We clean arenas and lecture halls, and we build our own field kit. Crews lose time crawling after drink cans under retractable seating, so I want a small tracked robot with an arm that fetches a can and stands it up where we can reach it. The operator stays within about 2 m and watches it. We'd build ten a year. Aim for €700 each, parts and shop time together. Our workshop does wood and light metal, with no budget for moulds or dies, and one fitter assembles and repairs everything with hand tools.

The heaviest thing it lifts is a full slim can: 0.27 kg, 53 mm across, 134 mm tall. It also has to grip empty cans up to 66 mm across. It should reach a can standing 350 mm beyond its front, and swing at least 80 degrees to each side without moving the tracks. With the arm folded it must pass a gap 360 mm wide and 450 mm high. It must clear 12 mm cable covers, do 0.25 m/s, and stay upright on a 1 in 12 ramp with a full can held right out.

Floors are dry and dusty, always indoors. One person carries it, so 5 kg at most with its battery. Our vans charge small 12 V sealed lead batteries, so use one of those, with 45 minutes of work per charge. One switch must stop everything, and the arm mustn't drop the can when the power goes. Crews will drive joints to their ends and keep pushing, and that mustn't break anything.

**Design reasoning**

## What a full can at arm's length asks

The can stands 350 mm ahead of the vehicle, and the shoulder has to sit behind the front edge. I choose links of 205 mm (shoulder to elbow) and 274 mm (elbow to can), so 479 mm straight. I allow 0.37 kg for the upper arm and 0.40 kg for forearm and gripper.

- Shoulder, arm level: 9.81 × (0.27 × 0.479 + 0.40 × 0.315 + 0.37 × 0.10) = 2.9 N m.
- Elbow, forearm level: 9.81 × (0.27 × 0.274 + 0.40 × 0.11) = 1.2 N m.
- Turntable: the same weights, 36 mm further out, tip it with about 3.2 N m.

The other load case is a crew member who holds a switch against an end stop. Every joint must bear its motor's stall.

## Choices that set the layout

| Question | Chosen | Rejected, and why |
|---|---|---|
| Arm | Two links that fold | One 479 mm link can't fold: level, it holds the can about 430 mm ahead; upright, it stands about 680 mm high |
| Shoulder and elbow drive | Gearmotor and 25:1 worm | A 37 mm gearmotor alone gives 0.4 to 0.8 N m against 2.9, and needs a brake to hold |
| Control | Reversing switches on a ribbon cable | Radio needs a receiver and six motor drivers; at 2 m distance the €700 is better spent elsewhere |
| Decks | 4 mm plywood, 2.7 kg/m² | 2 mm aluminium weighs 5.4 kg/m² |

## Staying low and upright

The tracks stand 260 mm apart, and the road wheels' cross strips make the vehicle 320 mm wide. The battery hangs under the lower board, lying on its side. The strap is then 18 mm off the floor; with the battery upright it would be 9 mm, too low for a cable cover. The lowest points beside the belts are the road wheels' axle eyes, at 15.5 mm.

With the arm straight ahead, can, forearm and upper arm pull about 310 kg mm over the front axle. Chassis and turntable hold back about 465 kg mm. The centre of mass stays some 34 mm behind that axle and about 108 mm up, which suggests tipping near 17 degrees. A 1 in 12 ramp is 5.

## Tracks

Each rear wheel is 74 mm across on a 100 rpm motor. At 78 rpm under load the belt runs at 0.31 m/s. Turning on the spot takes 0.6 × 45 N × 0.314 m / 4 = 2.1 N m, or 8 N a belt and 0.31 N m a motor; each gives 0.4.

The belt is flat rubber, driven by friction. Lengths of PVC wiring channel are riveted on as cleats, and their flanges guide it on the wheels. One rivet in the middle of each lets the belt bend. A slot with 8 mm of travel at the front axle sets the tension.

## Turntable

The tipping moment must not reach the 6 mm motor shaft. A 68 mm aluminium flange therefore runs greased between an acetal thrust ring and a cap ring. 3.2 N m across 68 mm is 47 N at each rim. Friction at 0.1 takes about 0.37 N m and a 1 in 12 side slope 0.27; the motor gives 0.8. A post under the platform meets lugs on the cap ring at 90 degrees each way.

## Worms that hold the can

At 25:1 and an assumed efficiency of 0.33, the shoulder's 0.4 N m motor gives 3.3 N m. The elbow's 0.24 N m motor gives 1.8 at 0.30. The lead angle is 4.5 degrees, so friction should hold the arm without power.

A stalled shoulder gives 6.6 N m, or 350 N on the teeth. The 127 N that pushes worm and wheel apart would alone bend the bare shaft with 127 × 37 / 21.2 = 222 MPa. So each worm runs on a hollow steel quill, 10.4 mm across, screwed on the gearbox's bush. Its section modulus is three times the shaft's. A brass spindle inside carries the torque.

The same stall bends the shoulder's motor bracket with about 17 N m. Across 40 mm, 2.5 mm steel would see 408 MPa and yield; 4 mm sees about 180 MPa at its screw hole. A 4 mm aluminium foot plate under the plywood platform ties this bracket and both uprights to the turn hub, to keep worm and wheel in mesh.

## Gripper

An M3 rod moves a nut whose carrier is also the pivot of two crossed levers. Slots at 45 degrees in their tails ride on fixed bushes. Each jaw moves about 2.5 mm for 1 mm of nut, so 100 N on the rod gives 20 N a jaw before friction, against a can of 2.7 N. The jaws open to 79 mm. At 0.5 mm pitch the M3 thread locks itself.

There is no wrist. A can held square to the jaws and set down about 400 mm from the front leans 12 degrees; it would topple at atan(23.5 / 67) = 19, so it should right itself when let go.

## Materials and processes at ten a year

| Pieces | Material | Process and what it asks |
|---|---|---|
| Decks, platform, arm strips, palm, levers | Plywood 4, 6, 9 | Routed; relief holes in tenon corners |
| Blocks, cross strips, jaw bars | Beech | Sawn and drilled; plain rectangles |
| Motor, idler, arm and shoulder brackets | Steel S355, 1.5 to 4 | Laser-cut, one bend, zinc |
| Uprights, splice and guide plates | Aluminium 5052 | Laser-cut; uprights bent |
| Foot plate | Aluminium 6061 | Laser-cut, drilled, tapped |
| Track wheels | PA12 | Powder-printed; 0.4 mm play in running bores |
| Worms; worm wheels | PA6; acetal | Turned; wheels hobbed |
| Quills; spindles | Free-cutting steel; brass | Turned |
| Turn hub; thrust ring | Aluminium; acetal | Turned |
| Remote case and base | PETG | Filament-printed |

None needs a mould or die. Gearmotors, battery, belts, switches, plugs and fasteners are bought.

## Wiring and the single stop

The 12 V, 1.3 Ah battery feeds a junction board through a 4 A fuse. Sixteen cores run to the remote: two plus, two return and a pair for each motor. The remote's power switch cuts all six motors. Each motor has its own resettable fuse, meant to trip in a lasting stall. At shoulder and elbow that isn't sure: a warm motor's stall is worked out at 0.64 A, and the fuse needs 0.6. It has to be measured on a drained battery, and the fuse matched to it, before release. The arm's leads are clipped to the deck outside the platform's sweep and hang in slack loops at the joints.

## Building and repairing it

Tracks, battery and junction board go on the lower board first. The turntable is built on the pedestal's top, the deck is tied down, and the pedestal is glued in. Forearm and upper arm are built on the bench, then lowered into mesh beside the near upright; the far upright goes on last. For service, four wing nuts and the four deck-block screws free the deck, arm and all; the motor plugs lift straight out of the deck's notch, and the turn motor's is then drawn down through its grommet in the lower board.

## Check against the brief

| Target | Verdict |
|---|---|
| 0.27 kg at full reach | To be tested: shoulder 2.9 of 3.3 N m, elbow 1.2 of 1.8 |
| Cans 53 to 66 mm | Met: opens to 79 |
| 350 mm ahead | Met: about 400 |
| 80 degrees each side | Met: 90 |
| 360 wide, 450 high, folded | Met: 320 and about 407 |
| 12 mm covers | Clearance met: 15.5; climbing to be tested |
| 0.25 m/s | To be tested: 0.31 worked out |
| 1 in 12 with can out | To be tested: about 17 degrees worked out |
| Can left standing | To be tested with the elbow's guard on: leans 12 of 19 degrees without it |
| 5 kg | To be weighed: estimate 3.8, a cautious piece-by-piece sum 4.4 |
| Operator 2 m away | Met: 3 m ribbon, about 0.35 m of it on board |
| 12 V sealed lead battery | Met |
| 45 minutes | To be tested: about 0.8 A from 1.3 Ah |
| One stop switch | Met |
| Holds without power | To be tested: relies on worm friction |
| Survives being driven to its ends | To be tested, above all the shoulder's lower stop |
| One fitter, hand tools | Not shown: needs a trial build and repair |
| €700 | Not costed; switches, plywood and tool-free processes serve it, but quotes and shop hours must be added up before release |

Weak spots still open:
- The shoulder has only 14% in hand; with an efficiency below 0.29 it needs a stronger motor. At full reach it draws 0.35 A, and a track motor in a turn 0.5, through fuses that hold 0.3 and 0.4 for good. So lifts and turns must be short, and the fuses' trip times checked against the longest.
- A stall on the lower stop may part worm and wheel by an estimated 1.6 of 3 mm of tooth. The teeth's strength on the 1.4 mm left must be worked out, and the motor's mount stiffened if it falls short.
- The gears run unsealed, so dust means cleaning and fresh grease. How often has to be found on your floors, and the guards below should keep dust out too.
- There are no limit switches; the operator works by eye.

One more I count as missed: the bare gears can catch a finger, and a stalled shoulder puts 350 N on its teeth. No robot goes to a crew until a guard closes each worm and wheel to fingers. Their shapes have still to be worked out. The shoulder's must clear the lowered arm, which passes close to the worm's nose, and the leads that hang above the wheel. At the elbow the gripper's motor comes within 5 mm of the worm at the end of the bend past straight; a guard there may cost some of that bend, and a can set down then leans more. The model still lacks these guards.

design.py (build123d, millimetres) builds the pieces and their assembly, and ends with product, the parts list, where each made piece names the folder of its shop programs. Its other words: bodies: what moves as one, the first standing still; joins: how the copies of a body hold; joints: a tree, each at 0 in the pose drawn; stops: copies that meet at the end of a range; loops: pins that close a linkage; couples: gears, screws, belts and cables; rolls: how it runs on the floor; cables: drawn only; order: each copy with the way it comes from, and how far; show: about six seconds of the product at work; along: threaded on before the wire is fixed; yearly: how many are made in a year; spec: the ratings, loads, sizes and flows of such a product; turn: leaves its place by turning; drives: what moves each axis; tools: tool points with their payload. Part 1 of 4:

FILE: design.py
from functools import cache
from math import acos, asin, atan, atan2, cos, degrees, hypot, pi, radians, sin, tan

from build123d import *


# The front is -x. "Near" is the left side of the vehicle, -y.
SIDES = (-1, 1)
PLY, THICK_PLY = 4, 6
M3_CLEAR, M4_CLEAR, M3_COUNTERSINK, WOOD_COUNTERSINK = 3.4, 4.5, 6.8, 6
DRILL_POINT = 0.3  # of the diameter, at 118 degrees
RELIEF_D = 3.2  # drilled in the corners of tenons and mortises
WASHERS = {3: (3.2, 7, 0.5), 4: (4.3, 9, 0.8), 6: (6.4, 12, 1.6)}  # bore, outside, thickness
M3_WASHER, M4_WASHER = WASHERS[3][2], WASHERS[4][2]

# Grooved pins: in metal and acetal their holes are 3 H11 with a lead-in, so that only the ridges yield; in wood they are tighter
DOWEL_D, DOWEL_LEAD_IN, DOWEL_SEAT = 3, 3.6, 2.9

# Gearmotors: 37 mm centre-shaft type; a nut on the bush holds each, and two M3 screws in its face take the reaction
GEARBOX_D, GEARBOX_L = 37, 28
FACE_HOLES, FACE_THREAD_L, FACE_SCREW_L = [(0, j * 15.5) for j in SIDES], 7.5, 8
GEARBOX_LID, SIDE_SCREW_Z, CAN_CAP, SEAM = 3, -7, 2.5, 0.4
BUSH_D, BUSH_PITCH, BUSH_L, BUSH_NUT_T, BUSH_NUT_FLATS, BUSH_HOLE = 14, 1, 8, 4, 19, 14.3
SHAFT_D, SHAFT_PLAY, SHAFT_FLAT = 6, 0.03, 2.5
SHORT_SHAFT, LONG_SHAFT = 30, 40  # from the gearbox face
SHAFT_THREAD_L = 8  # M3 in the shaft's end
LARGE_CAN, SMALL_CAN, GRIP_CAN = (32, 22), (28, 20), (28, 17)  # diameter, length
TAG_X, TAG_L = 9, 4  # solder tags
BRACKET_T, BRACKET_W, BRACKET_H, BRACKET_FOOT = 1.5, 40, 23, 34
BRACKET_HOLES = (12, 27)  # behind the gearbox face
BRACKET_DOWELS, BRACKET_DOWEL_L = [(-sum(BRACKET_HOLES) / 2, j * 14) for j in SIDES], 6  # keep the tracks' axles square
ARM_BRACKET_T = 2.5  # carries the thrust of a worm or of the gripper's rod
ARM_BRACKET_DOWELS = [(-8, 7), (-29.5, -7)]  # line the gripper's rod up with its guide
SHOULDER_BRACKET_T = 4  # holds the worm in mesh when the arm is driven against its lower stop
SHOULDER_BRACKET_R = 3.2  # clears the gearbox's rim; the sheet is the cold-forming grade S355MC
SHOULDER_FOOT_END_W = 14  # its foot tapers behind the first screw
RECESS_L, RECESS_W, RECESS_R, RECESS_DEPTH, RECESS_AHEAD = 38, 44, 4, 2, 3  # in the platform, for that foot; it starts ahead of the gearbox face
TENSION_SLOT, MESH_SLOT = 8, 1.4  # set the belts' tension and the worms' backlash

# Tracks
AXLE_X, TRACK_Y = 157, 130
WHEEL_D, WHEEL_W, WHEEL_HUB_D = 74, 20, 22
BELT_W, BELT_T = 22, 2.5
CLEATS, CLEAT_L, CLEAT_H, CLEAT_T, FIRST_CLEAT_X = 38, 13, 9, 1.5, -10
RIVET_D, RIVET_HEAD_D, RIVET_CLINCH_D, RIVET_PLAY = 2.5, 4.5, 5.5, 0.1  # one in the middle of each cleat, so that the belt bends freely
AXLE_Z = WHEEL_D / 2 + BELT_T + CLEAT_T
TOP_WHEEL_D, TOP_WHEEL_Z, PADS, PAD_T, PAD_ARC = 40, 92, 8, 2, 36
ROAD_WHEEL_D, ROAD_X, ROAD_PIN_D, ROAD_PIN_L = 33, 86, 4, 50
ROAD_Z = ROAD_WHEEL_D / 2 + BELT_T + CLEAT_T
STEM_Y, OUTER_STEM_L, INNER_STEM_L = 19, 70, 48  # stems stand STEM_Y to each side of the wheel
EYE_D, EYE_BORE, EYE_L, EYE_HOLE = 10, 4.1, 12, 4.5
SLEEVE_D, SLEEVE_BORE, RUNNING_BORE = 6, 4.2, 6.2  # brass tube in the axles, the shoulder and the elbow
AXLE_SLEEVE_L, PRINT_PLAY = 35.6, 0.4
HEX_FLATS, HEX_L, HEX_SCREW_Z = 14, 21, 4.5  # a steel hub on the track motor's shaft, in a socket of the drive wheel

# Chassis
DECK_L, DECK_W, DECK_Z = 430, 300, 97
NOTCH_L, WAIST_W = 240, 164
BELLY_W, BELLY_Z = 208, AXLE_Z + BRACKET_H  # the lower board and its underside
GAP = DECK_Z - PLY - BELLY_Z - PLY
PANEL_W, PANEL_T = 200, 6
TIE_X, TIE_Y, TIE_SPACER_D, TIE_SPACER_WALL = 201, 72, 8, 1.5
BLOCK_Y, BLOCK_L, BLOCK_W, BLOCK_PITCH = 70, 32, 20, 16
TOP_BRACKET_T, TOP_TAB_W, TOP_TAB_H = 2, 16, 10
TOP_BOLT_Y, TOP_BOLT_EDGE = 86, 6  # two bolts of its own hold each top wheel's bracket while the deck is off
STRIP_L, STRIP_W, STRIP_T, STRIP_BOLT_Y = 320, 21, 6, 40
LEAD_HOLES, LEAD_HOLE_D = ((-112, 40), (-62, 40), (118, 0)), 12  # for grommets
CLAMP_T, CLAMP_GAP, GATHERED_PITCH = 4, 2, 0.6  # the ribbon is gathered to half its width under a clamp
BATTERY_L, BATTERY_W, BATTERY_H, BATTERY_TAB_X = 97, 52, 43, 38  # lies on its side
STRAP_T, STRAP_W, STRAP_FOOT, STRAP_R, STRAP_TAB_W, STRAP_TAB_H = 1, 30, 16, 1, 30, 10
BATTERY_PAD_T, BATTERY_SQUEEZE, BATTERY_PLAY = 3, 1, 0.6
STRAP_H, STRAP_BOLT_X = BATTERY_H + BATTERY_PAD_T - BATTERY_SQUEEZE, BATTERY_L / 2 + 11
TEE_NUT_D, TEE_NUT_SEAT = 4.2, 4.1
FUSE_AT = (-35, 46)
DECK_CLIP_AT, DECK_CLIP_BORE = (-32, 62), 5  # holds the arm's six leads outside the platform's sweep

# Pedestal and turntable
TURN_X = -138  # the turn axis
WALL_X, WALL_W, WALL_H, TENON_W, TENON_Y, MORTISE_PLAY = 62, 94, 17, 20, 25, 0.3
TURN_MOTOR_HOLE = GEARBOX_D + 3  # the motor hangs through both boards and comes out below
PEDESTAL_Z = DECK_Z + WALL_H
RING_D, RING_H, RING_BORE, RING_BOLT_R, CAP_T = 88, 10, 30, 39, 4
FLANGE_D, FLANGE_T, HUB_D, RING_PLAY = 68, 4, 50, 0.2  # the flange runs greased
RING_Z = PEDESTAL_Z + PLY
HUB_Z = RING_Z + RING_H - FLANGE_T - RING_PLAY / 2
PLATFORM_L, PLATFORM_W, PLATFORM_Z = 134, 200, 146
# One plate under the platform ties the uprights' feet and the shoulder motor's bracket to the hub, and so the wheel to its worm
FOOT_PLATE_T, FOOT_PLATE_D, FOOT_PLATE_BORE, FOOT_PLATE_ARM_W, FOOT_PLATE_END_W, FOOT_PLATE_R = 4, 52, 10, 18, 11, 6
FOOT_PLATE_Z = PLATFORM_Z - THICK_PLY - FOOT_PLATE_T
HUB_H = FOOT_PLATE_Z - HUB_Z
HUB_SCREW_Z, HUB_SCREW_ANGLE, HUB_THREAD_R = HUB_H - 3, 45, 11
HUB_POCKET_D, HUB_POCKET_R = 16, 14.5  # drilled through between the bolts to lighten it
STOP_R, STOP_L, LUG_W, LUG_R = 50, 13, 12, 55  # a post under the platform meets a lug of the cap ring at each end of the turn

# Worm sets, alike at shoulder and elbow; they run greased
MODULE, TEETH, PRESSURE_ANGLE, BACKLASH = 1.5, 25, 20, 0.25
SHIFT = 0.3  # of the wheel's profile, for thick roots
WORM_PITCH_D, WORM_HUB_L, WORM_RELIEF_L, WORM_THREAD_L = 19, 8, 5, 22
LEAD_ANGLE = degrees(asin(MODULE / WORM_PITCH_D))
WORM_LEAD = round(pi * MODULE / cos(radians(LEAD_ANGLE)), 3)
WORM_D, WORM_ROOT_D = WORM_PITCH_D + 2 * MODULE, WORM_PITCH_D - 2.5 * MODULE
WORM_RELIEF_D, WORM_NOSE_L = 15, 2  # both ends of the thread taper to the relief's diameter, and so are blunt
WORM_L = WORM_HUB_L + WORM_RELIEF_L + WORM_THREAD_L
WORM_REACH, WORM_START = 44, 19  # from the gearbox face to the joint's axis, and to the worm's hub
WORM_MID = WORM_REACH - WORM_START
GEAR_PITCH_D = MODULE * TEETH / cos(radians(LEAD_ANGLE))
GEAR_D, GEAR_FACE, GEAR_HUB_D, GEAR_W, GEAR_BORE = GEAR_PITCH_D + 2 * (1 + SHIFT) * MODULE, 15, 30, 16, 6.1
GEAR_HUB_W = GEAR_W - 0.2  # enters between the strips of its link
CENTRES = round((GEAR_PITCH_D + WORM_PITCH_D) / 2 + SHIFT * MODULE, 1)
GEAR_DOWELS = ((10, -5), (10, 5))
# Each worm runs on a hollow steel quill that is screwed on the gearbox's bush in place of its nut, and reaches past the mesh.
# Its neck stands round the bare shaft between bush and worm
QUILL_D, QUILL_END, QUILL_HEX_L, QUILL_FOOT_L, QUILL_CONE_D, QUILL_BLEND = 10.4, 46, 5, 10.5, 15, 1
QUILL_L = QUILL_END - ARM_BRACKET_T
QUILL_THREAD_L, QUILL_CORE_L = 7, 8.5  # M14 x 1
# A brass spindle in the quill slides on the shaft by a D-socket, and is cross-pinned to the worm's nose. The worm's floor bears on the
# quill's end and the spindle's shoulder on the step inside it, so the shaft carries torque alone. In a stall of the shoulder
# (350 N on the teeth) the neck is bent with 120 MPa, and the pin presses the nylon with 22 MPa (4 in usual work)
SPINDLE_D, SPINDLE_STEM_D, SPINDLE_START, SPINDLE_BODY_L, SPINDLE_PLAY, END_PLAY = 8, 5, 21.5, 15, 0.3, 0.1
SPINDLE_L = WORM_START + WORM_L - SPINDLE_START
SOCKET_D, SOCKET_FLAT, SOCKET_L, SOCKET_PILOT, SOCKET_PILOT_L = 6.1, 2.55, 9, 5, 11
QUILL_STEP = SPINDLE_START + SPINDLE_BODY_L + END_PLAY - ARM_BRACKET_T
WORM_BORE, WORM_BORE_L = 10.5, QUILL_END + END_PLAY - WORM_START
WORM_PIN_D, WORM_PIN_L, WORM_PIN_Z = 2, 14, WORM_MID + 1.25 * WORM_LEAD  # enters in the thread's groove, beyond the teeth in mesh
SPINDLE_PIN_Z = WORM_START + WORM_PIN_Z - SPINDLE_START

# Shoulder and upper arm: u runs along the link, w toward its motor
SHOULDER_X, SHOULDER_Z = -174, PLATFORM_Z + BRACKET_H + CENTRES
SHOULDER_SETBACK = 1  # of the motor, so that the worm's nose clears the lowered arm
SHOULDER_FACE_X = SHOULDER_X + WORM_REACH + SHOULDER_SETBACK
WORM_SHIFT = SHOULDER_BRACKET_T - ARM_BRACKET_T  # on the thicker wall, quill, spindle and worm stand so much further out
UPRIGHT_T, UPRIGHT_W, UPRIGHT_H, UPRIGHT_FOOT, UPRIGHT_R = 4, 22, 142, 64, 5
UPRIGHT_Y, FOOT_BOLTS_Y, CLIP_H, PIVOT_LEAD_IN = 22.5, (45, 65), 127, 4.8
UPPER_L, UPPER_LEAN = 205, 26
SEAT_W = CENTRES - BRACKET_H  # the arm's back, which carries the elbow motor
ARM_BLOCK_U, ARM_BLOCK_H = (55, UPPER_L - WORM_REACH), 22
ARM_STRIP_END, ARM_STRIP_R = 160, 12
ARM_TIE_AT = (28, -5)  # a bolt and spacer tie the strips beside the wheel
SPLICE_T, SPLICE_HEAD_R, SPLICE_SCREW_AT, SPLICE_SCREW_L = 2, 9, (152, -10), 13
DOUBLER_U, DOUBLER_W = (47, 143), (-26, -1)
ARM_SCREWS, ARM_SCREW_L, PILOT_D = [(u, -8) for u in (65, 95, 125)], 18, 2.1
SPLICE_DOWELS, SPLICE_DOWEL_L = [(u, -8) for u in (75, 115)], 36  # fix the elbow's axis to its worm
ARM_CLIP_U, ARM_CLIP_DEPTH = 86, 10
CLIP_BORE, CLIP_REACH = 3.9, 7.5  # P-clips grip four leads; screw to loop
CHEEK_U = (162, 220)
STRIP_Y = GEAR_W / 2 + THICK_PLY  # outer face of the arm strips
CHEEK_Y = STRIP_Y + SPLICE_T + PLY  # outer face of doublers and cheeks
SPACER_D, SPACER_BORE, SPACER_L = 14, SLEEVE_D - 0.08, UPRIGHT_Y - STRIP_Y - 0.2  # pressed on the sleeve
# The doublers stop the shoulder: lowered they land on the platform's edge, and raised they meet a sleeve inside each upright
ARM_STOP_D, ARM_STOP_L, ARM_STOP_SCREW_L = 6, 6, 10
PIVOT_H, PLATFORM_AHEAD = SHOULDER_Z - PLATFORM_Z, SHOULDER_X - TURN_X + PLATFORM_L / 2
SHOULDER_RANGE = [round(UPPER_LEAN - degrees(angle), 1) for angle in (
    pi - atan2(PLATFORM_AHEAD, PIVOT_H) + asin(DOUBLER_W[0] / hypot(PLATFORM_AHEAD, PIVOT_H)), asin((DOUBLER_W[1] + ARM_STOP_D / 2) / (CLIP_H - PIVOT_H)))]
# One of the elbow wheel's pins stands out of the forearm, and meets a lug of both splice plates at each end of the elbow's range;
# the gripper's motor is then still 5 mm from the worm
ELBOW_RANGE, ELBOW_LUG_R, STOP_DOWEL_L = [-8, 140], 12.7, 31

# Forearm and gripper
FORE_LEAN = 30
FORE_STRIP_END, FORE_STRIP_R = 87, 11
FORE_BLOCK_U, FORE_BLOCK_H, FORE_DOWELS = (30, FORE_STRIP_END), 11, ((52.5, -7.5), (70.5, -7.5))
PALM_U, PALM_W, PALM_T, PALM_BASE = (34, 137), 36, 9, -2
GUIDE_T, GUIDE_END, TONGUE_W = 3, 194, 20
GUIDE_TOP = PALM_BASE + PALM_T + GUIDE_T
GRIP_MOTOR_U, PALM_BOLT_U, PIVOT_U = 72, 81, 162
# Two shoes under the nut embrace the guide plate, and take the moment of the rod's thrust off the thread
SHOE_L, SHOE_W, SHOE_H, SHOE_RIB_W, SHOE_PLAY, SHOE_HOLE = 30, 16, 4, 8, 0.1, 3.2
SHOE_FLANGE_T = SHOE_H - GUIDE_T / 2 - SHOE_PLAY
CAM_STRAP_T, CAM_STRAP_W = SHOE_H - GUIDE_T / 2, 10  # ties the cam bushes, under and over the tails
LEVER_BASE = GUIDE_TOP + CAM_STRAP_T
# Fixed pins in steep slots of the tails move each jaw 2.5 mm for 1 mm of the nut: 20 N a jaw rated and 39 N stalled, less friction
CAM_U, CAM_Y, CAM_ANGLE, CAM_D, CAM_COLLAR_D = 130, 12, 45, 6, 9
JOURNAL_D, JOURNAL_HOLE, COLLAR_D, LEVER_PLAY, SLOT_PLAY = 7, 7.2, 10, 0.2, 0.4
LEVER_W, KNEE_W, TAIL_W, TAIL_END, TAIL_END_W = 22, 16, 20, (-59, -23), 12
LEVERS_H = 2 * THICK_PLY + 3 * LEVER_PLAY
SCREW_W = GUIDE_TOP + BRACKET_H
CAN_D, CAN_L, CAN_U, CAN_W = 53, 134, 274, 14
GRIP_PAD_L, GRIP_PAD_T, GRIP_SQUEEZE = 66, 2, 0.2  # the pads run out to the tips, for a can that lies on the floor
JAW_U, JAW_W, JAW_T, JAW_BOLTS_U, JAW_SPACER_L, TIP_L = (208, 320), 10, 6, (218, 232), 34, 8
JAW_Y = CAN_D / 2 - GRIP_SQUEEZE + GRIP_PAD_T + JAW_W / 2
GRIP_TRAVEL, OVERTRAVEL = (-4.5, 9.1), 2  # from jaws 79 apart until their tips meet; the slots leave room for buffer and pads to give
RACE_D, RACE_T, THRUST_H = 12, 1.3, 4.5  # thrust ball bearing F6-12M on the gearbox's bush
SHAFT_SLEEVE_D, SHAFT_SLEEVE_L = 10, 10.5  # passes the rod's thrust from the coupling to that bearing
COUPLING_D, COUPLING_L, COUPLING_BODY_L, COUPLING_TIP_D, COUPLING_BORE_L = 14, 42, 14, 5, 18
COUPLING_START = BUSH_L + THRUST_H + SHAFT_SLEEVE_L  # from the gearbox face
COUPLING_SCREWS = (6, 23)
ROD_L, ROD_PITCH, ROD_BORE = 80, 0.5, 3.1  # the rod is screwed home into the motor's shaft
# The square nut floats in the fork of its carrier, so that it finds the rod's line; the fork's floor keeps it from turning
NUT_W, NUT_T, NUT_FLOAT, NUT_PLAY = 8, 4, 0.75, 0.2
ROD_Z = SCREW_W - LEVER_BASE  # in the carrier
CARRIER_L, FORK_FLOOR, FORK_HOLE = ROD_Z + COLLAR_D / 2, ROD_Z - NUT_W / 2 - NUT_FLOAT, 3 + 2 * NUT_FLOAT
BUFFER_L = PIVOT_U + GRIP_TRAVEL[0] - COLLAR_D / 2 - M3_WASHER - GRIP_MOTOR_U - COUPLING_START - COUPLING_L  # the open stop: springy, on the rod's axis
STUD_L, STUD_DEPTH = 35, 7

# Boards and remote
PCB_T, PCB_SPACER_L = 1.6, 5
JUNCTION_AT, JUNCTION_L, JUNCTION_W = (-70, 89), 96, 48  # every plug stands in the deck's notch, and lifts straight out
JUNCTION_Z = BELLY_Z + PLY + PCB_SPACER_L
JUNCTION_HOLES = [(x, y) for x in (-43, 43) for y in (-18, 9)]
HEADER_AT, HEADER_H = (30, 8.5), 14
SOCKETS = {"gripper": (-33, 13), "elbow": (-22, 13), "shoulder": (-11, 13), "turn": (-33, 1), "near track": (-22, 1), "far track": (-11, 1)}
SOCKET_H, SOCKET_PITCH = 10, 2.5
SUPPLY_AT, SUPPLY_H, SUPPLY_PITCH = (9, 16), 16.5, 3.96  # the battery's plug, with room for a finger at each side
CORES, CORE_PITCH, CORE_D, LEAD_D, SPLICE_L = 16, 1.27, 1.2, 1.6, 30
REMOTE_X, REMOTE_L, REMOTE_W, REMOTE_H, REMOTE_WALL, REMOTE_BASE_T = 530, 150, 80, 30, 2.4, 3
RIBBON_NOTCH = CORE_D - 0.2
REMOTE_SCREWS = [(x, y) for x in (-68, 68) for y in (-33, 33)]
# On the panel, with the tether toward the robot: the near (left) track's toggle is on the left
MOTOR_SWITCHES = dict(zip(("near track", "far track", "turn", "shoulder", "elbow", "gripper"), [(x, y) for x in (-8, 20, 48) for y in (-16, 16)]))
SWITCHES, POWER_SWITCH = list(MOTOR_SWITCHES.values()), (-33, 0)
SWITCH_H, SWITCH_PINS = 10, [(x, y) for y in (-2.4, 2.4) for x in (-4.7, 0, 4.7)]
POWER_PINS = [(-2.35, 0), (2.35, 0)]
REMOTE_PCB_L, REMOTE_PCB_W, REMOTE_HEADER_X = 122, 56, -53
PANEL_Z = REMOTE_BASE_T + REMOTE_H - REMOTE_WALL  # underside of the switch panel

LOW = (Align.CENTER, Align.CENTER, Align.MIN)
HIGH = (Align.CENTER, Align.CENTER, Align.MAX)
FROM_X = (Align.MIN, Align.CENTER, Align.MIN)


def polar(radius, angle):
    return radius * cos(radians(angle)), radius * sin(radians(angle))


def corners(centre, length, width):
    return [(centre[0] + i * length / 2, centre[1] + j * width / 2) for i in SIDES for j in SIDES]


def half_section(points):
    """The section of a round piece, as (radius, z) points, to revolve about Z."""
    with BuildSketch(Plane.XZ) as section:
        Polygon(*points, align=None)
    return section.sketch


def tapered_link(start, start_w, end, end_w):
    """Two round ends and the tangents between them."""
    heading, length = degrees(atan2(end[1] - start[1], end[0] - start[0])), hypot(end[0] - start[0], end[1] - start[1])
    flare = degrees(acos((start_w - end_w) / 2 / length))
    with BuildSketch() as link:
        with BuildLine():
            rims = [[Vector(*centre) + Vector(*polar(width / 2, heading + a)) for a in angles]
                    for centre, width, angles in ((start, start_w, (flare, 180, -flare)), (end, end_w, (-flare, 0, flare)))]
            for rim, other in zip(rims, rims[::-1]):
                ThreePointArc(*rim)
                Line(rim[2], other[0])
        make_face()
    return link.sketch


def tube_section(outside, bore, length, edge):
    r, b = outside / 2, bore / 2
    return half_section([(b + edge, 0), (r - edge, 0), (r, edge), (r, length - edge), (r - edge, length),
                         (b + edge, length), (b, length - edge), (b, edge)])


# ---------------------------------------------------------------- chassis

TIES = [(i * TIE_X, j * TIE_Y) for i in SIDES for j in SIDES]
BLOCK_BOLTS = [(i * BLOCK_PITCH / 2, j * BLOCK_Y) for i in SIDES for j in SIDES]
TOP_BOLTS = [(i * BLOCK_PITCH / 2, j * TOP_BOLT_Y) for i in SIDES for j in SIDES]
TRACK_FACE_Y = BELLY_W / 2 - BRACKET_T
TRACK_BOLTS = [(i * AXLE_X, j * (TRACK_FACE_Y - d)) for i in SIDES for j in SIDES for d in BRACKET_HOLES]
TRACK_DOWELS = [(i * AXLE_X + along, j * (TRACK_FACE_Y + back)) for i in SIDES for j in SIDES for back, along in BRACKET_DOWELS]
STRIP_BOLTS = [(i * ROAD_X, j * STRIP_BOLT_Y) for i in SIDES for j in SIDES]
STRIP_HOLES = [(i * d, 0) for i in SIDES for d in (STRIP_BOLT_Y, TRACK_Y - STEM_Y, TRACK_Y + STEM_Y)]
STRAP_BOLTS = [(i * STRAP_BOLT_X, 0) for i in SIDES]
BOARD_BOLTS = [(JUNCTION_AT[0] + x, JUNCTION_AT[1] + y) for x, y in JUNCTION_HOLES]
MORTISES = [(i * WALL_X, j * TENON_Y) for i in SIDES for j in SIDES]
MORTISE = (THICK_PLY + MORTISE_PLAY, TENON_W + MORTISE_PLAY)
DECK_RELIEFS = [c for x, y in MORTISES for c in corners((TURN_X + x, y), *MORTISE)]
PEDESTAL_RELIEFS = [c for m in MORTISES for c in corners(m, *MORTISE) if abs(c[0]) < WALL_X]
WALL_RELIEFS = [c for j in SIDES for c in corners((j * TENON_Y, 0), TENON_W, WALL_H)]
RING_BOLTS = [polar(RING_BOLT_R, a) for a in (45, 135, 225, 315)]
HUB_BOLTS = [polar(SHOULDER_FACE_X + BRACKET_HOLES[0] - TURN_X, a) for a in (0, 90, 180, 270)]  # the first also holds the motor's bracket
HUB_POCKETS = [polar(HUB_POCKET_R, HUB_SCREW_ANGLE + a) for a in (90, 180, 270)]


@cache
def make_deck():
    with BuildPart() as deck:
        with BuildSketch() as plan:
            Rectangle(DECK_L, DECK_W)
            with Locations(*[(0, j * DECK_W / 2) for j in SIDES]):
                RectangleRounded(NOTCH_L, DECK_W - WAIST_W, 2, mode=Mode.SUBTRACT)
            with Locations(*[(TURN_X + x, y) for x, y in MORTISES]):
                Rectangle(*MORTISE, mode=Mode.SUBTRACT)
        extrude(amount=PLY)
        with Locations(*DECK_RELIEFS):
            Hole(RELIEF_D / 2)
        with Locations((TURN_X, 0)):
            Hole(TURN_MOTOR_HOLE / 2)
        with Locations(*TIES):
            Hole(M4_CLEAR / 2)
        with Locations(*BLOCK_BOLTS, DECK_CLIP_AT):
            Hole(M3_CLEAR / 2)
    return deck.part


@cache
def make_lower_board():
    with BuildPart() as board:
        Box(DECK_L, BELLY_W, PLY, align=LOW)
        with Locations((TURN_X, 0)):
            Hole(TURN_MOTOR_HOLE / 2)
        with Locations(*LEAD_HOLES):
            Hole(LEAD_HOLE_D / 2)
        with Locations(*TIES):
            Hole(M4_CLEAR / 2)
        with Locations(*STRAP_BOLTS):
            Hole(TEE_NUT_SEAT / 2)
        with Locations(*BLOCK_BOLTS, *TOP_BOLTS, *TRACK_BOLTS, *STRIP_BOLTS, *BOARD_BOLTS, FUSE_AT):
            Hole(M3_CLEAR / 2)
        with Locations(*TRACK_DOWELS):
            Hole(DOWEL_SEAT / 2)
    return board.part


@cache
def make_end_panel():
    with BuildPart() as panel:
        with BuildSketch():
            RectangleRounded(PANEL_W, DECK_Z - BELLY_Z, 1)
        extrude(amount=PANEL_T)
    return panel.part


def spacer_tube(length):
    with BuildPart() as spacer:
        Cylinder(TIE_SPACER_D / 2, length, align=LOW)
        Hole(TIE_SPACER_D / 2 - TIE_SPACER_WALL)
    return spacer.part


@cache
def make_tie_spacer():
    return spacer_tube(GAP)


@cache
def make_deck_block():
    with BuildPart() as block:
        Box(BLOCK_L, BLOCK_W, GAP - TOP_BRACKET_T, align=LOW)
        with GridLocations(BLOCK_PITCH, 0, 2, 1):
            Hole(M3_CLEAR / 2)
    return block.part


@cache
def make_ribbon_clamp():
    """A saddle under the far deck block's bolts: it takes the tether's pull off the plug."""
    with BuildPart() as clamp:
        with BuildSketch():
            SlotCenterToCenter(BLOCK_PITCH, 8)
        extrude(amount=CLAMP_T)
        Box(CORES * GATHERED_PITCH + 1, 8, CLAMP_GAP, align=LOW, mode=Mode.SUBTRACT)
        with GridLocations(BLOCK_PITCH, 0, 2, 1):
            Hole(M3_CLEAR / 2)
    return clamp.part


@cache
def make_cross_strip():
    with BuildPart() as strip:
        Box(STRIP_L, STRIP_W, STRIP_T, align=LOW)
        with Locations(*STRIP_HOLES):
            Hole(M3_CLEAR / 2)
    return strip.part


def angle_section(foot, height, t, radius):
    """A bent angle: the foot runs back along -x on z = 0, the wall stands from x = 0 to t."""
    with BuildSketch(Plane.XZ) as section:
        Polygon((-foot, 0), (t, 0), (t, height), (0, height), (0, t), (-foot, t), align=None)
        fillet(section.vertices().sort_by_distance((0, t))[0], radius)
        fillet(section.vertices().sort_by_distance((t, 0))[0], radius + t)
    return section.sketch


def motor_opening(slot=0):
    """For a gearmotor's bush and face screws; with a slot the motor can be set up and down."""
    with BuildSketch() as opening:
        for d, places in ((BUSH_HOLE, [(0, 0)]), (M3_CLEAR, [(y, x) for x, y in FACE_HOLES])):
            with Locations(*places):
                if slot:
                    SlotCenterToCenter(slot, d, rotation=90)
                else:
                    Circle(d / 2)
    return opening.sketch


def angle_bracket(t, top, corner, opening, dowels=(), countersunk=False, radius=None, height=BRACKET_H):
    """The wall stands `top` above the middle of its opening."""
    with BuildPart() as bracket:
        extrude(angle_section(BRACKET_FOOT, height + top, t, radius or t), amount=BRACKET_W / 2, both=True)
        fillet(bracket.edges().filter_by(Axis.X).group_by(Axis.Z)[-1], corner)
        fillet(bracket.edges().filter_by(Axis.Z).group_by(Axis.X)[0], 3)
        extrude(Plane.YZ * Pos(0, height) * opening, amount=t, mode=Mode.SUBTRACT)
        with Locations(*[(-d, 0, t) for d in BRACKET_HOLES]):
            if countersunk:
                CounterSinkHole(M3_CLEAR / 2, M3_COUNTERSINK / 2, counter_sink_angle=90)
            else:
                Hole(M3_CLEAR / 2)
        if dowels:
            with Locations(*[(x, y, t) for x, y in dowels]):
                CounterSinkHole(DOWEL_D / 2, DOWEL_LEAD_IN / 2, counter_sink_angle=90)
    return bracket.part


@cache
def make_motor_bracket():
    return angle_bracket(BRACKET_T, BRACKET_W / 2, 16, motor_opening(), BRACKET_DOWELS)


@cache
def make_idler_bracket():
    return angle_bracket(BRACKET_T, TOP_TAB_H, 8, SlotCenterToCenter(TENSION_SLOT, M4_CLEAR), BRACKET_DOWELS)


@cache
def make_arm_bracket():
    return angle_bracket(ARM_BRACKET_T, BRACKET_W / 2, 16, motor_opening(MESH_SLOT), ARM_BRACKET_DOWELS, countersunk=True)


@cache
def make_shoulder_bracket():
    angle = angle_bracket(SHOULDER_BRACKET_T, BRACKET_W / 2, 16, motor_opening(MESH_SLOT), countersunk=True, radius=SHOULDER_BRACKET_R, height=BRACKET_H + RECESS_DEPTH)
    with BuildPart() as bracket:
        add(angle)
        with BuildSketch():
            Polygon((-BRACKET_HOLES[0], BRACKET_W / 2), (-BRACKET_FOOT, BRACKET_W / 2), (-BRACKET_FOOT, SHOULDER_FOOT_END_W / 2), align=None)
            mirror(about=Plane.XZ)
        extrude(amount=SHOULDER_BRACKET_T, both=True, mode=Mode.SUBTRACT)
        fillet(bracket.edges().filter_by(Axis.Z).group_by(Axis.X)[0], 3)
    return bracket.part


TOP_FACE_Y = BELLY_W / 2 - TOP_BRACKET_T
TOP_FOOT = TOP_FACE_Y - BLOCK_Y + BLOCK_W / 2
TOP_AXLE_H = TOP_WHEEL_Z - BELLY_Z - PLY


@cache
def make_top_wheel_bracket():
    with BuildPart() as bracket:
        extrude(angle_section(TOP_FOOT, TOP_AXLE_H + TOP_TAB_H, TOP_BRACKET_T, TOP_BRACKET_T), amount=TOP_TAB_W / 2, both=True)
        fillet(bracket.edges().filter_by(Axis.X).group_by(Axis.Z)[-1], TOP_TAB_W / 2 - 1)
        with BuildSketch():
            with Locations((-TOP_FOOT, 0)):
                RectangleRounded(TOP_FOOT - TOP_FACE_Y + TOP_BOLT_Y + TOP_BOLT_EDGE, BLOCK_L, 2, align=(Align.MIN, Align.CENTER))
        extrude(amount=TOP_BRACKET_T)
        with Locations(*[(y - TOP_FACE_Y, j * BLOCK_PITCH / 2) for y in (BLOCK_Y, TOP_BOLT_Y) for j in SIDES]):
            Hole(M3_CLEAR / 2)
        with Locations(Plane.YZ * Pos(0, TOP_AXLE_H)):
            Hole(M4_CLEAR / 2)
    return bracket.part


STRAP_HALF, STRAP_SIDE = BATTERY_L / 2 + BATTERY_PLAY, BATTERY_W / 2 + BATTERY_PLAY


@cache
def make_battery_strap():
    """A hat section; the battery lies on its floor, z = STRAP_T."""
    inner, outer, top = STRAP_HALF, STRAP_HALF + STRAP_T, STRAP_H + STRAP_T
    tab = extrude(angle_section(STRAP_SIDE, STRAP_TAB_H, STRAP_T, STRAP_R), amount=STRAP_TAB_W / 2, both=True)
    with BuildPart() as strap:
        with BuildSketch(Plane.XZ) as section:
            half = [(outer, 0), (outer, top - STRAP_T), (outer + STRAP_FOOT, top - STRAP_T), (outer + STRAP_FOOT, top), (inner, top), (inner, STRAP_T)]
            Polygon(*half, *[(-x, z) for x, z in half[::-1]], align=None)
            for (x, z), radius in zip((half[0], half[1], half[4], half[5]), (STRAP_R + STRAP_T, STRAP_R) * 2):
                fillet([section.vertices().sort_by_distance((i * x, z))[0] for i in SIDES], radius)
        extrude(amount=STRAP_W / 2, both=True)
        for angle in (90, -90):  # a tab at each side of the battery
            with Locations(Rot(0, 0, angle) * Pos(STRAP_SIDE, 0)):
                add(tab)
        with Locations(*STRAP_BOLTS):
            Hole(M3_CLEAR / 2)
    return strap.part


# ---------------------------------------------------------------- tracks
# Wheels lie about Z, with z = 0 in the belt's middle and +z outward.

PRINTED_BORE = SLEEVE_D + PRINT_PLAY
WHEEL_INBOARD = TRACK_Y - BELLY_W / 2 - M4_WASHER - 0.2  # hubs end at the bracket's washer
HEX_END = SHORT_SHAFT - TRACK_Y + TRACK_FACE_Y  # flush with the shaft's end


def end_wheel_section(hub_end):
    r, w, hub = WHEEL_D / 2, WHEEL_W / 2, WHEEL_HUB_D / 2
    return half_section([(0, hub_end), (hub - 0.5, hub_end), (hub, hub_end + 0.5), (hub, w - 5), (r - 6, w - 5), (r - 4, w - 7), (r - 4, -w),
                         (r - 1, -w), (r, 1 - w), (r, w - 1), (r - 1, w), (r - 11, w), (r - 13, w - 2), (hub - 1, w - 2), (hub - 3, w), (0, w)])


@cache
def make_drive_wheel():
    """A screw in the shaft's end holds the floor of its socket against the hub."""
    socket, mouth = (HEX_FLATS + PRINT_PLAY) / 2, -WHEEL_W / 2
    with BuildPart() as wheel:
        revolve(end_wheel_section(mouth), Axis.Z)
        with BuildSketch(Plane.XY.offset(mouth)):
            RegularPolygon(socket, 6, major_radius=False, rotation=30)
        extrude(amount=HEX_END - mouth, mode=Mode.SUBTRACT)
        with Locations((0, 0, mouth)):
            Cone(socket + 1.5, socket - 0.5, 2, align=LOW, mode=Mode.SUBTRACT)
        Hole(M3_CLEAR / 2)
    return wheel.part


@cache
def make_wheel_hub():
    """Takes the flatted 6 mm motor shaft."""
    with BuildPart() as hub:
        with BuildSketch():
            RegularPolygon(HEX_FLATS / 2, 6, major_radius=False)
        extrude(amount=HEX_L)
        with Locations(Rot(180, 0, 0)):
            CounterSinkHole(SHAFT_D / 2, SHAFT_D / 2 + 0.5, counter_sink_angle=90)
        with Locations(Plane.XZ * Pos(0, HEX_SCREW_Z)):
            Cylinder(2, HEX_FLATS, align=LOW, mode=Mode.SUBTRACT)  # M4 set screw
    return hub.part


def bore_section(d, z0, z1):
    """A bore with a lead-in at each end."""
    return half_section([(0, z0), (d / 2 + 0.5, z0), (d / 2, z0 + 0.5), (d / 2, z1 - 0.5), (d / 2 + 0.5, z1), (0, z1)])


@cache
def make_idler_wheel():
    with BuildPart() as wheel:
        revolve(end_wheel_section(-WHEEL_INBOARD), Axis.Z)
        revolve(bore_section(PRINTED_BORE, -WHEEL_INBOARD, WHEEL_W / 2), Axis.Z, mode=Mode.SUBTRACT)
    return wheel.part


@cache
def make_top_wheel():
    r, w = TOP_WHEEL_D / 2 - PAD_T, WHEEL_W / 2
    with BuildPart() as wheel:
        revolve(half_section([(0, -WHEEL_INBOARD), (6, -WHEEL_INBOARD), (6, -w), (r, -w), (r, w), (r - 3, w), (r - 4, w - 3),
                              (7, w - 3), (6, w), (0, w)]), Axis.Z)
        revolve(bore_section(PRINTED_BORE, -WHEEL_INBOARD, w), Axis.Z, mode=Mode.SUBTRACT)
    return wheel.part


@cache
def make_wheel_pad():
    r, w = TOP_WHEEL_D / 2, WHEEL_W / 2
    with BuildPart() as pad:
        revolve(half_section([(r - PAD_T, -w), (r, -w), (r, w), (r - PAD_T, w)]), Axis.Z, PAD_ARC)
    return pad.part


@cache
def make_road_wheel():
    r, w, hub = ROAD_WHEEL_D / 2, WHEEL_W / 2, STEM_Y - EYE_HOLE - 0.3
    with BuildPart() as wheel:
        half = [(0, hub), (5, hub), (5, w - 3), (r - 3, w - 3), (r - 2.5, w), (r - 0.6, w), (r, w - 0.6)]
        revolve(half_section(half + [(x, -z) for x, z in half[::-1]]), Axis.Z)
        with PolarLocations(9.2, 6):
            Hole(3)
        revolve(bore_section(ROAD_PIN_D + PRINT_PLAY, -hub, hub), Axis.Z, mode=Mode.SUBTRACT)
    return wheel.part


@cache
def make_axle_eye():
    """Holds the road wheel's pin; the stem screws in from the side and locks it."""
    with BuildPart() as eye:
        revolve(tube_section(EYE_D, EYE_BORE, EYE_L, 0.5), Axis.Z)
        with Locations(Plane.YZ * Pos(0, EYE_HOLE)):
            Cylinder(1.5, EYE_D, align=LOW, mode=Mode.SUBTRACT)  # M3
    return eye.part


def pivot_sleeve(length):
    with BuildPart() as sleeve:
        Cylinder(SLEEVE_D / 2, length, align=LOW)
        chamfer(sleeve.edges().filter_by(GeomType.CIRCLE), 0.3)
        Hole(SLEEVE_BORE / 2)
    return sleeve.part


@cache
def make_axle_sleeve():
    return pivot_sleeve(AXLE_SLEEVE_L)


@cache
def make_cleat():
    """A short length of PVC channel: its back is the tread, its flanges guide the belt on the wheels."""
    with BuildPart() as cleat:
        Box(CLEAT_L, BELT_W + 2 * CLEAT_T, CLEAT_H, align=LOW)
        with Locations((0, 0, CLEAT_T)):
            Box(CLEAT_L, BELT_W, CLEAT_H, align=LOW, mode=Mode.SUBTRACT)
        with Locations(Rot(180, 0, 0)):
            CounterSinkHole((RIVET_D + RIVET_PLAY) / 2, (RIVET_HEAD_D + RIVET_PLAY) / 2, counter_sink_angle=90)
    return cleat.part


# The belt rises from each end wheel to the top wheel at this angle.
BELT_RISE = degrees(atan2(TOP_WHEEL_Z - AXLE_Z, AXLE_X) - asin((WHEEL_D - TOP_WHEEL_D) / 2 / hypot(AXLE_X, TOP_WHEEL_Z - AXLE_Z)))


def belt_line(out):
    """The loop that lies `out` from the wheels, in x and z, from the front end of the lower run rearward."""
    def on(x, z, d, angle):
        dx, dz = polar(d / 2 + out, angle)
        return x + dx, z + dz
    rear = [on(AXLE_X, AXLE_Z, WHEEL_D, a) for a in (-90, 0, 90 - BELT_RISE)]
    top = [on(0, TOP_WHEEL_Z, TOP_WHEEL_D, a) for a in (90 - BELT_RISE, 90, 90 + BELT_RISE)]
    front = [(-x, z) for x, z in rear[::-1]]
    with BuildLine() as loop:
        Line(front[2], rear[0])
        ThreePointArc(*rear)
        Line(rear[2], top[0])
        ThreePointArc(*top)
        Line(top[2], front[0])
        ThreePointArc(*front)
    return Wire(loop.edges())


BELT_MIDDLE = belt_line(BELT_T / 2)


def along_belt(k):
    """The belt's middle and its direction at that cleat."""
    share = ((AXLE_X + FIRST_CLEAT_X) / BELT_MIDDLE.length + k / CLEATS) % 1
    return BELT_MIDDLE.position_at(share), BELT_MIDDLE.tangent_at(share)


@cache
def make_belt():
    """Its punched holes set the cleats' pitch."""
    outer, inner = Face(belt_line(BELT_T)), Face(belt_line(0))
    with BuildPart() as belt:
        extrude(outer, amount=BELT_W / 2, both=True)
        extrude(inner, amount=BELT_W / 2, both=True, mode=Mode.SUBTRACT)
        with Locations(*[Plane(p, t, (-t.Y, t.X, 0)) for p, t in map(along_belt, range(CLEATS))]):
            Cylinder(RIVET_D / 2, 2 * BELT_T, mode=Mode.SUBTRACT)
    return belt.part


def cleat_place(k, side):
    p, t = along_belt(k)
    inward = Vector(-t.Y, 0, t.X)
    return Plane(Vector(p.X, side * TRACK_Y, p.Y) - inward * (BELT_T / 2 + CLEAT_T), (t.X, 0, t.Y), inward).location


# ---------------------------------------------------------------- pedestal and turntable

@cache
def make_pedestal_wall():
    with BuildPart() as wall:
        with BuildSketch():
            Rectangle(WALL_W, WALL_H)
            with GridLocations(2 * TENON_Y, 0, 2, 1):
                Rectangle(TENON_W, WALL_H + 2 * PLY)
        extrude(amount=THICK_PLY)
        with Locations(*WALL_RELIEFS):
            Hole(RELIEF_D / 2)
    return wall.part


@cache
def make_pedestal_top():
    with BuildPart() as top:
        with BuildSketch():
            Rectangle(2 * WALL_X + THICK_PLY, WALL_W)
            with Locations(*MORTISES):
                Rectangle(*MORTISE, mode=Mode.SUBTRACT)
        extrude(amount=PLY)
        with Locations(*PEDESTAL_RELIEFS):
            Hole(RELIEF_D / 2)
        Hole(BUSH_HOLE / 2)
        with Locations(*[(x, y, PLY) for x, y in FACE_HOLES]):
            CounterSinkHole(M3_CLEAR / 2, M3_COUNTERSINK / 2, counter_sink_angle=90)
        with Locations(*RING_BOLTS):
            Hole(M3_CLEAR / 2)
    return top.part


@cache
def make_thrust_ring():
    r, seat, floor = RING_D / 2, (FLANGE_D + RING_PLAY) / 2, RING_H - FLANGE_T - RING_PLAY / 2
    with BuildPart() as ring:
        revolve(half_section([(RING_BORE / 2, 0), (r, 0), (r, RING_H), (seat + 0.5, RING_H), (seat, RING_H - 0.5), (seat, floor), (RING_BORE / 2, floor)]), Axis.Z)
        with Locations(*RING_BOLTS):
            Hole(M3_CLEAR / 2)
    return ring.part


@cache
def make_cap_ring():
    with BuildPart() as ring:
        with BuildSketch() as plan:
            Circle(RING_D / 2)
            with Locations((-TIE_SPACER_D / 2 - LUG_W / 2, 0)):
                Rectangle(LUG_W, 2 * LUG_R)
            fillet([v for v in plan.vertices() if v.X < 0 and abs(v.Y) > RING_D / 4], 2.1)
        extrude(amount=CAP_T)
        Hole(HUB_D / 2 + 0.5)
        with Locations(*[(x, y, CAP_T) for x, y in RING_BOLTS]):
            CounterSinkHole(M3_CLEAR / 2, M3_COUNTERSINK / 2, counter_sink_angle=90)
    return ring.part


@cache
def make_stop_post():
    return spacer_tube(STOP_L)


@cache
def make_turn_hub():
    flange, boss = FLANGE_D / 2, HUB_D / 2
    with BuildPart() as hub:
        revolve(half_section([(0, 0), (flange - 0.6, 0), (flange, 0.6), (flange, FLANGE_T - 0.3), (flange - 0.3, FLANGE_T), (boss, FLANGE_T),
                              (boss, HUB_H - 0.5), (boss - 0.5, HUB_H), (0, HUB_H)]), Axis.Z)
        revolve(bore_section(SHAFT_D, 0, HUB_H), Axis.Z, mode=Mode.SUBTRACT)
        with Locations(*HUB_BOLTS):
            Hole(1.5)  # M3
        with Locations(*HUB_POCKETS):
            Hole(HUB_POCKET_D / 2)
        with Locations(Rot(0, 0, HUB_SCREW_ANGLE) * Plane.YZ.offset(boss).location * Pos(0, HUB_SCREW_Z)):
            CounterBoreHole(1.5, M3_CLEAR / 2, boss - HUB_THREAD_R, boss)  # M3 set screw
    return hub.part


FOOT_BOLTS = [(SHOULDER_X, j * y) for j in SIDES for y in FOOT_BOLTS_Y]
FOOT_PLATE_HOLES = [(x - TURN_X, y) for x, y in (*FOOT_BOLTS, (SHOULDER_FACE_X + BRACKET_HOLES[1], 0))]  # the last holds the motor's bracket


def recess_plan():
    with BuildSketch() as plan:
        with Locations((SHOULDER_FACE_X - RECESS_AHEAD - TURN_X, 0)):
            RectangleRounded(RECESS_L, RECESS_W, RECESS_R, align=(Align.MIN, Align.CENTER))
    return plan.face()


@cache
def make_platform():
    with BuildPart() as platform:
        Box(PLATFORM_L, PLATFORM_W, THICK_PLY, align=LOW)
        extrude(Pos(0, 0, THICK_PLY) * recess_plan(), amount=-RECESS_DEPTH, mode=Mode.SUBTRACT)
        Hole(RUNNING_BORE / 2)  # the motor's shaft centres it
        with Locations(*[(x, y, THICK_PLY) for x, y in HUB_BOLTS[1:]]):
            CounterSinkHole(M3_CLEAR / 2, M3_COUNTERSINK / 2, counter_sink_angle=90)
        with Locations(HUB_BOLTS[0], *FOOT_PLATE_HOLES):
            Hole(M3_CLEAR / 2)
        with Locations((STOP_R, 0)):
            Hole(M4_CLEAR / 2)
    return platform.part


@cache
def make_foot_plate():
    """It lies on the hub, with an arm under each upright's foot and a tail under the motor's bracket."""
    *feet, tail = FOOT_PLATE_HOLES
    knees, ends = feet[::2], feet[1::2]
    with BuildPart() as plate:
        with BuildSketch() as plan:
            Circle(FOOT_PLATE_D / 2)
            add(tapered_link((0, 0), FOOT_PLATE_D / 2, tail, FOOT_PLATE_END_W))
            for knee, end in zip(knees, ends):
                add(tapered_link((0, 0), FOOT_PLATE_ARM_W, knee, FOOT_PLATE_ARM_W))
                add(tapered_link(knee, FOOT_PLATE_ARM_W, end, FOOT_PLATE_END_W))
            roots = [v for v in plan.vertices() if hypot(v.X, v.Y) < FOOT_PLATE_D / 2 + 1]
            fillet(roots + [plan.vertices().sort_by_distance((x + FOOT_PLATE_ARM_W / 2, y))[0] for x, y in knees], FOOT_PLATE_R)
        extrude(amount=FOOT_PLATE_T)
        Hole(FOOT_PLATE_BORE / 2)
        with Locations(*HUB_BOLTS):
            Hole(M3_CLEAR / 2)
        with Locations(*FOOT_PLATE_HOLES):
            Hole(1.5)  # M3
    return plate.part


@cache
def make_upright():
    with BuildPart() as upright:
        extrude(angle_section(UPRIGHT_FOOT - UPRIGHT_T, UPRIGHT_H, UPRIGHT_T, UPRIGHT_R), amount=UPRIGHT_W / 2, both=True)
        with Locations(*[(UPRIGHT_Y + UPRIGHT_T - y, 0) for y in FOOT_BOLTS_Y]):
            Hole(M3_CLEAR / 2)
        with Locations(Plane.YZ * Pos(0, SHOULDER_Z - PLATFORM_Z) * Rot(180, 0, 0)):
            CounterSinkHole(SLEEVE_BORE / 2, PIVOT_LEAD_IN / 2, counter_sink_angle=90)
        with Locations(Plane.YZ * Pos(0, CLIP_H)):
            Hole(1.5)  # M3
    return upright.part

# ---------------------------------------------------------------- worm sets

@cache
def make_worm():
    """Single start, right hand. Its bore runs on the quill, and the cross pin in its nose takes the torque. At WORM_MID the groove faces -x."""
    r, root, pitch = WORM_D / 2, WORM_ROOT_D / 2, WORM_PITCH_D / 2
    start = WORM_L - WORM_THREAD_L
    half = lambda radius: WORM_LEAD / 4 + (radius - pitch) * tan(radians(PRESSURE_ANGLE))
    with BuildSketch(Plane.XZ) as gap:
        Polygon((root, -half(root)), (r + 0.3, -half(r + 0.3)), (r + 0.3, half(r + 0.3)), (root, half(root)), align=None)
    turn = sweep(gap.sketch, Helix(WORM_LEAD, WORM_LEAD, pitch), is_frenet=True)
    with BuildPart() as thread:
        blank = half_section([(0, start), (WORM_RELIEF_D / 2, start), (r, start + WORM_NOSE_L), (r, WORM_L - WORM_NOSE_L), (WORM_RELIEF_D / 2, WORM_L), (0, WORM_L)])
        revolve(Rot(0, 0, 90) * blank, Axis.Z)
        for k in range(-4, 3):
            add(Pos(0, 0, WORM_MID + (k + 0.5) * WORM_LEAD) * turn, mode=Mode.SUBTRACT)
    with BuildPart() as worm:
        revolve(half_section([(0, 0), (r - 0.5, 0), (r, 0.5), (r, WORM_HUB_L), (WORM_RELIEF_D / 2, WORM_HUB_L), (WORM_RELIEF_D / 2, start), (0, start)]), Axis.Z)
        add(thread.part)
        bore, stem = WORM_BORE / 2, SPINDLE_STEM_D / 2
        revolve(half_section([(0, 0), (bore + 0.5, 0), (bore, 0.5), (bore, WORM_BORE_L), (stem, WORM_BORE_L), (stem, WORM_L), (0, WORM_L)]), Axis.Z, mode=Mode.SUBTRACT)
        with Locations(Plane.XZ * Pos(0, WORM_PIN_Z, -WORM_PIN_L / 2)):  # blind, so that the thread's crest opposite stays whole
            Cylinder(WORM_PIN_D / 2, WORM_D, align=LOW, mode=Mode.SUBTRACT)
            Cone(0, WORM_PIN_D / 2, DRILL_POINT * WORM_PIN_D, align=HIGH, mode=Mode.SUBTRACT)
    return worm.part


def tooth_outline():
    """Involute teeth, the first centred on +x."""
    pitch, tip = GEAR_PITCH_D / 2, GEAR_D / 2
    root, angle = pitch - (1.25 - SHIFT) * MODULE, atan(tan(radians(PRESSURE_ANGLE)) / cos(radians(LEAD_ANGLE)))
    base = pitch * cos(angle)
    involute = lambda a: tan(a) - a
    half = lambda r: degrees((WORM_LEAD / 2 + 2 * SHIFT * MODULE * tan(angle) - BACKLASH) / GEAR_PITCH_D + involute(angle) - involute(acos(base / r)))
    flank = [(root, half(base) + 1.2), (root + 0.25, half(base) + 0.3)] + [(r, half(r)) for r in (base + 0.4, pitch, pitch + 1, tip)]
    step = 360 / TEETH
    with BuildSketch() as outline:
        with BuildLine():
            for k in range(TEETH):
                rising = [polar(r, k * step - a) for r, a in flank]
                falling = [polar(r, k * step + a) for r, a in flank[::-1]]
                Spline(*rising)
                RadiusArc(rising[-1], falling[0], -tip)
                Spline(*falling)
                RadiusArc(falling[-1], polar(root, (k + 1) * step - flank[0][1]), -root)
        make_face()
    return outline.face()


@cache
def make_worm_wheel():
    twist = degrees(GEAR_FACE * tan(radians(LEAD_ANGLE)) / (GEAR_PITCH_D / 2))
    teeth = Solid.extrude_linear_with_rotation(Pos(0, 0, -GEAR_FACE / 2) * Rot(0, 0, -twist / 2) * tooth_outline(), (0, 0, 0), (0, 0, GEAR_FACE), twist)
    with BuildPart() as wheel:
        add(teeth)
        hub, face, end = GEAR_HUB_D / 2, GEAR_FACE / 2, GEAR_HUB_W / 2
        revolve(half_section([(0, -end), (hub - 1, -end), (hub, -face), (hub, face), (hub - 1, end), (0, end)]), Axis.Z)
        revolve(bore_section(GEAR_BORE, -end, end), Axis.Z, mode=Mode.SUBTRACT)
        with Locations(*[Pos(u, w, -end) * Rot(180, 0, 0) for u, w in GEAR_DOWELS]):
            CounterSinkHole(DOWEL_D / 2, DOWEL_LEAD_IN / 2, counter_sink_angle=90)
    return wheel.part


@cache
def make_worm_quill():
    """Its foot, z = 0, clamps the bracket's wall to the gearbox."""
    r, flats, bore, stem = QUILL_D / 2, BUSH_NUT_FLATS / 2, (SPINDLE_D + SPINDLE_PLAY) / 2, (SPINDLE_STEM_D + SPINDLE_PLAY) / 2
    thread, core = BUSH_D / 2, (BUSH_D - BUSH_PITCH) / 2
    with BuildPart() as quill:
        with BuildSketch():
            RegularPolygon(flats, 6, major_radius=False)
        extrude(amount=QUILL_HEX_L)
        revolve(half_section([(0, QUILL_HEX_L), (flats - 0.5, QUILL_HEX_L), (QUILL_CONE_D / 2, QUILL_FOOT_L), (r + QUILL_BLEND, QUILL_FOOT_L),
                              (r, QUILL_FOOT_L + QUILL_BLEND), (r, QUILL_L - 0.4), (r - 0.4, QUILL_L), (0, QUILL_L)]), Axis.Z)
        revolve(half_section([(0, 0), (thread, 0), (thread, QUILL_THREAD_L), (core, QUILL_THREAD_L), (core, QUILL_CORE_L), (bore, QUILL_CORE_L),
                              (bore, QUILL_STEP), (stem, QUILL_STEP), (stem, QUILL_L), (0, QUILL_L)]), Axis.Z, mode=Mode.SUBTRACT)
    return quill.part


@cache
def make_worm_spindle():
    """Its socket, from z = 0, takes the flatted 6 mm motor shaft, with the flat toward +x."""
    r, stem, pilot = SPINDLE_D / 2, SPINDLE_STEM_D / 2, SOCKET_PILOT / 2
    with BuildPart() as spindle:
        revolve(half_section([(0, 0), (r, 0), (r, SPINDLE_BODY_L), (stem, SPINDLE_BODY_L), (stem, SPINDLE_L - 0.5), (stem - 0.5, SPINDLE_L), (0, SPINDLE_L)]), Axis.Z)
        with BuildSketch():
            Circle(SOCKET_D / 2)
            with Locations((SOCKET_FLAT, 0)):
                Rectangle(SOCKET_D, SOCKET_D, align=(Align.MIN, Align.CENTER), mode=Mode.SUBTRACT)
        extrude(amount=SOCKET_L, mode=Mode.SUBTRACT)
        revolve(half_section([(0, 0), (pilot + 0.9, 0), (pilot, 0.9), (pilot, SOCKET_PILOT_L), (0, SOCKET_PILOT_L + DRILL_POINT * SOCKET_PILOT)]),
                Axis.Z, mode=Mode.SUBTRACT)  # lead-in, and room for the broach's chips
        with Locations(Plane.XZ * Pos(0, SPINDLE_PIN_Z)):
            Hole(WORM_PIN_D / 2)
    return spindle.part


# ---------------------------------------------------------------- upper arm
# Side pieces lie in their own x (u) and y (w).

@cache
def make_shoulder_sleeve():
    return pivot_sleeve(2 * UPRIGHT_Y)


@cache
def make_elbow_sleeve():
    return pivot_sleeve(2 * STRIP_Y)


@cache
def make_shoulder_spacer():
    with BuildPart() as spacer:
        revolve(tube_section(SPACER_D, SPACER_BORE, SPACER_L, 0.4), Axis.Z)
    return spacer.part


@cache
def make_arm_strip():
    r, front = ARM_STRIP_R, SEAT_W - ARM_BLOCK_H - 2
    with BuildPart() as strip:
        with BuildSketch():
            Polygon((0, -r), (25, -r), (50, front), (ARM_STRIP_END, front), (ARM_STRIP_END, SEAT_W - 0.3), (110, SEAT_W - 0.3), (40, r), (0, r), align=None)
            Circle(r)
        extrude(amount=THICK_PLY)
        Hole(RUNNING_BORE / 2)
        with Locations(*GEAR_DOWELS, *SPLICE_DOWELS):
            Hole(DOWEL_SEAT / 2)
        with Locations(*ARM_SCREWS, SPLICE_SCREW_AT):
            Hole(PILOT_D / 2)
        with Locations(ARM_TIE_AT):
            Hole(M3_CLEAR / 2)
    return strip.part


@cache
def make_arm_block():
    start, end = ARM_BLOCK_U
    with BuildPart() as block:
        with Locations((start, 0, SEAT_W - ARM_BLOCK_H)):
            Box(end - start, GEAR_W, ARM_BLOCK_H, align=FROM_X)
        with Locations(*[(end - d, 0) for d in BRACKET_HOLES]):
            Hole(M3_CLEAR / 2)
        with Locations(*[Plane.XZ * Pos(u, w) for u, w in (*ARM_SCREWS, SPLICE_SCREW_AT)]):
            Hole(PILOT_D / 2)
        with Locations(*[Plane.XZ * Pos(u, w) for u, w in SPLICE_DOWELS]):
            Hole(DOWEL_SEAT / 2)
        with Locations((ARM_CLIP_U, -CLIP_REACH / 2, SEAT_W)):
            Cylinder(PILOT_D / 2, ARM_CLIP_DEPTH, align=HIGH, mode=Mode.SUBTRACT)
    return block.part


def elbow_lug(elbow, side):
    """Root and tip of the face that the stop pin meets at that angle of the elbow."""
    u, w = GEAR_DOWELS[1]
    angle = elbow + UPPER_LEAN + FORE_LEAN - 180 + degrees(atan2(w, u))
    aside = Vector(UPPER_L, 0) + Vector(*polar(DOWEL_D / 2, angle + 90 * side))
    return [tuple(aside + Vector(*polar(r, angle)))[:2] for r in (SPLICE_HEAD_R / 2, ELBOW_LUG_R)]


@cache
def make_splice_plate():
    start, top, head = ARM_BLOCK_U[0], SEAT_W - 2, SPLICE_HEAD_R
    folded, straight = (elbow_lug(elbow, side) for elbow, side in zip(ELBOW_RANGE, SIDES))
    with BuildPart() as plate:
        with BuildSketch() as plan:
            Polygon((start, -19), (CHEEK_U[0] - 3, -19), (CHEEK_U[0] + 5, -head), (UPPER_L - 20, -head), *folded[::-1], *straight, (UPPER_L - 5, straight[1][1]),
                    (CHEEK_U[0] + 10, top), (start, top - 5), align=None)
            fillet([v for v in plan.vertices() if v.X < CHEEK_U[0] + 15], 2)
            with Locations((UPPER_L, 0)):
                Circle(head)
        extrude(amount=SPLICE_T)
        with Locations(*ARM_SCREWS, SPLICE_SCREW_AT):
            Hole(M3_CLEAR / 2)
        with Locations(*[Pos(u, w) * Rot(180, 0, 0) for u, w in SPLICE_DOWELS]):
            CounterSinkHole(DOWEL_D / 2, DOWEL_LEAD_IN / 2, counter_sink_angle=90)
        with Locations((UPPER_L, 0)):
            Hole(SLEEVE_BORE / 2)
    return plate.part


@cache
def make_doubler():
    with BuildPart() as doubler:
        with Locations((sum(DOUBLER_U) / 2, sum(DOUBLER_W) / 2)):
            Box(DOUBLER_U[1] - DOUBLER_U[0], DOUBLER_W[1] - DOUBLER_W[0], PLY, align=LOW)
        with Locations(*[(u, w, PLY) for u, w in ARM_SCREWS]):
            CounterSinkHole(M3_CLEAR / 2, WOOD_COUNTERSINK / 2, counter_sink_angle=90)
        with Locations(*SPLICE_DOWELS):
            Hole(M3_CLEAR / 2)
    return doubler.part


@cache
def make_cheek():
    start, end = CHEEK_U
    with BuildPart() as cheek:
        with BuildSketch():
            Polygon((start, -11), (end, -11), (end, 13), (UPPER_L - 10, 12), (start + 6, SEAT_W - 0.5), (start, SEAT_W - 0.5), align=None)
        extrude(amount=PLY)
        with Locations((UPPER_L, 0)):
            Hole(M4_CLEAR / 2)
    return cheek.part


# ---------------------------------------------------------------- forearm and gripper

PALM_BOLTS = [(GRIP_MOTOR_U - d, 0) for d in BRACKET_HOLES] + [(PALM_BOLT_U, 0)]
CAM_BOLTS = [(CAM_U, j * CAM_Y) for j in SIDES]
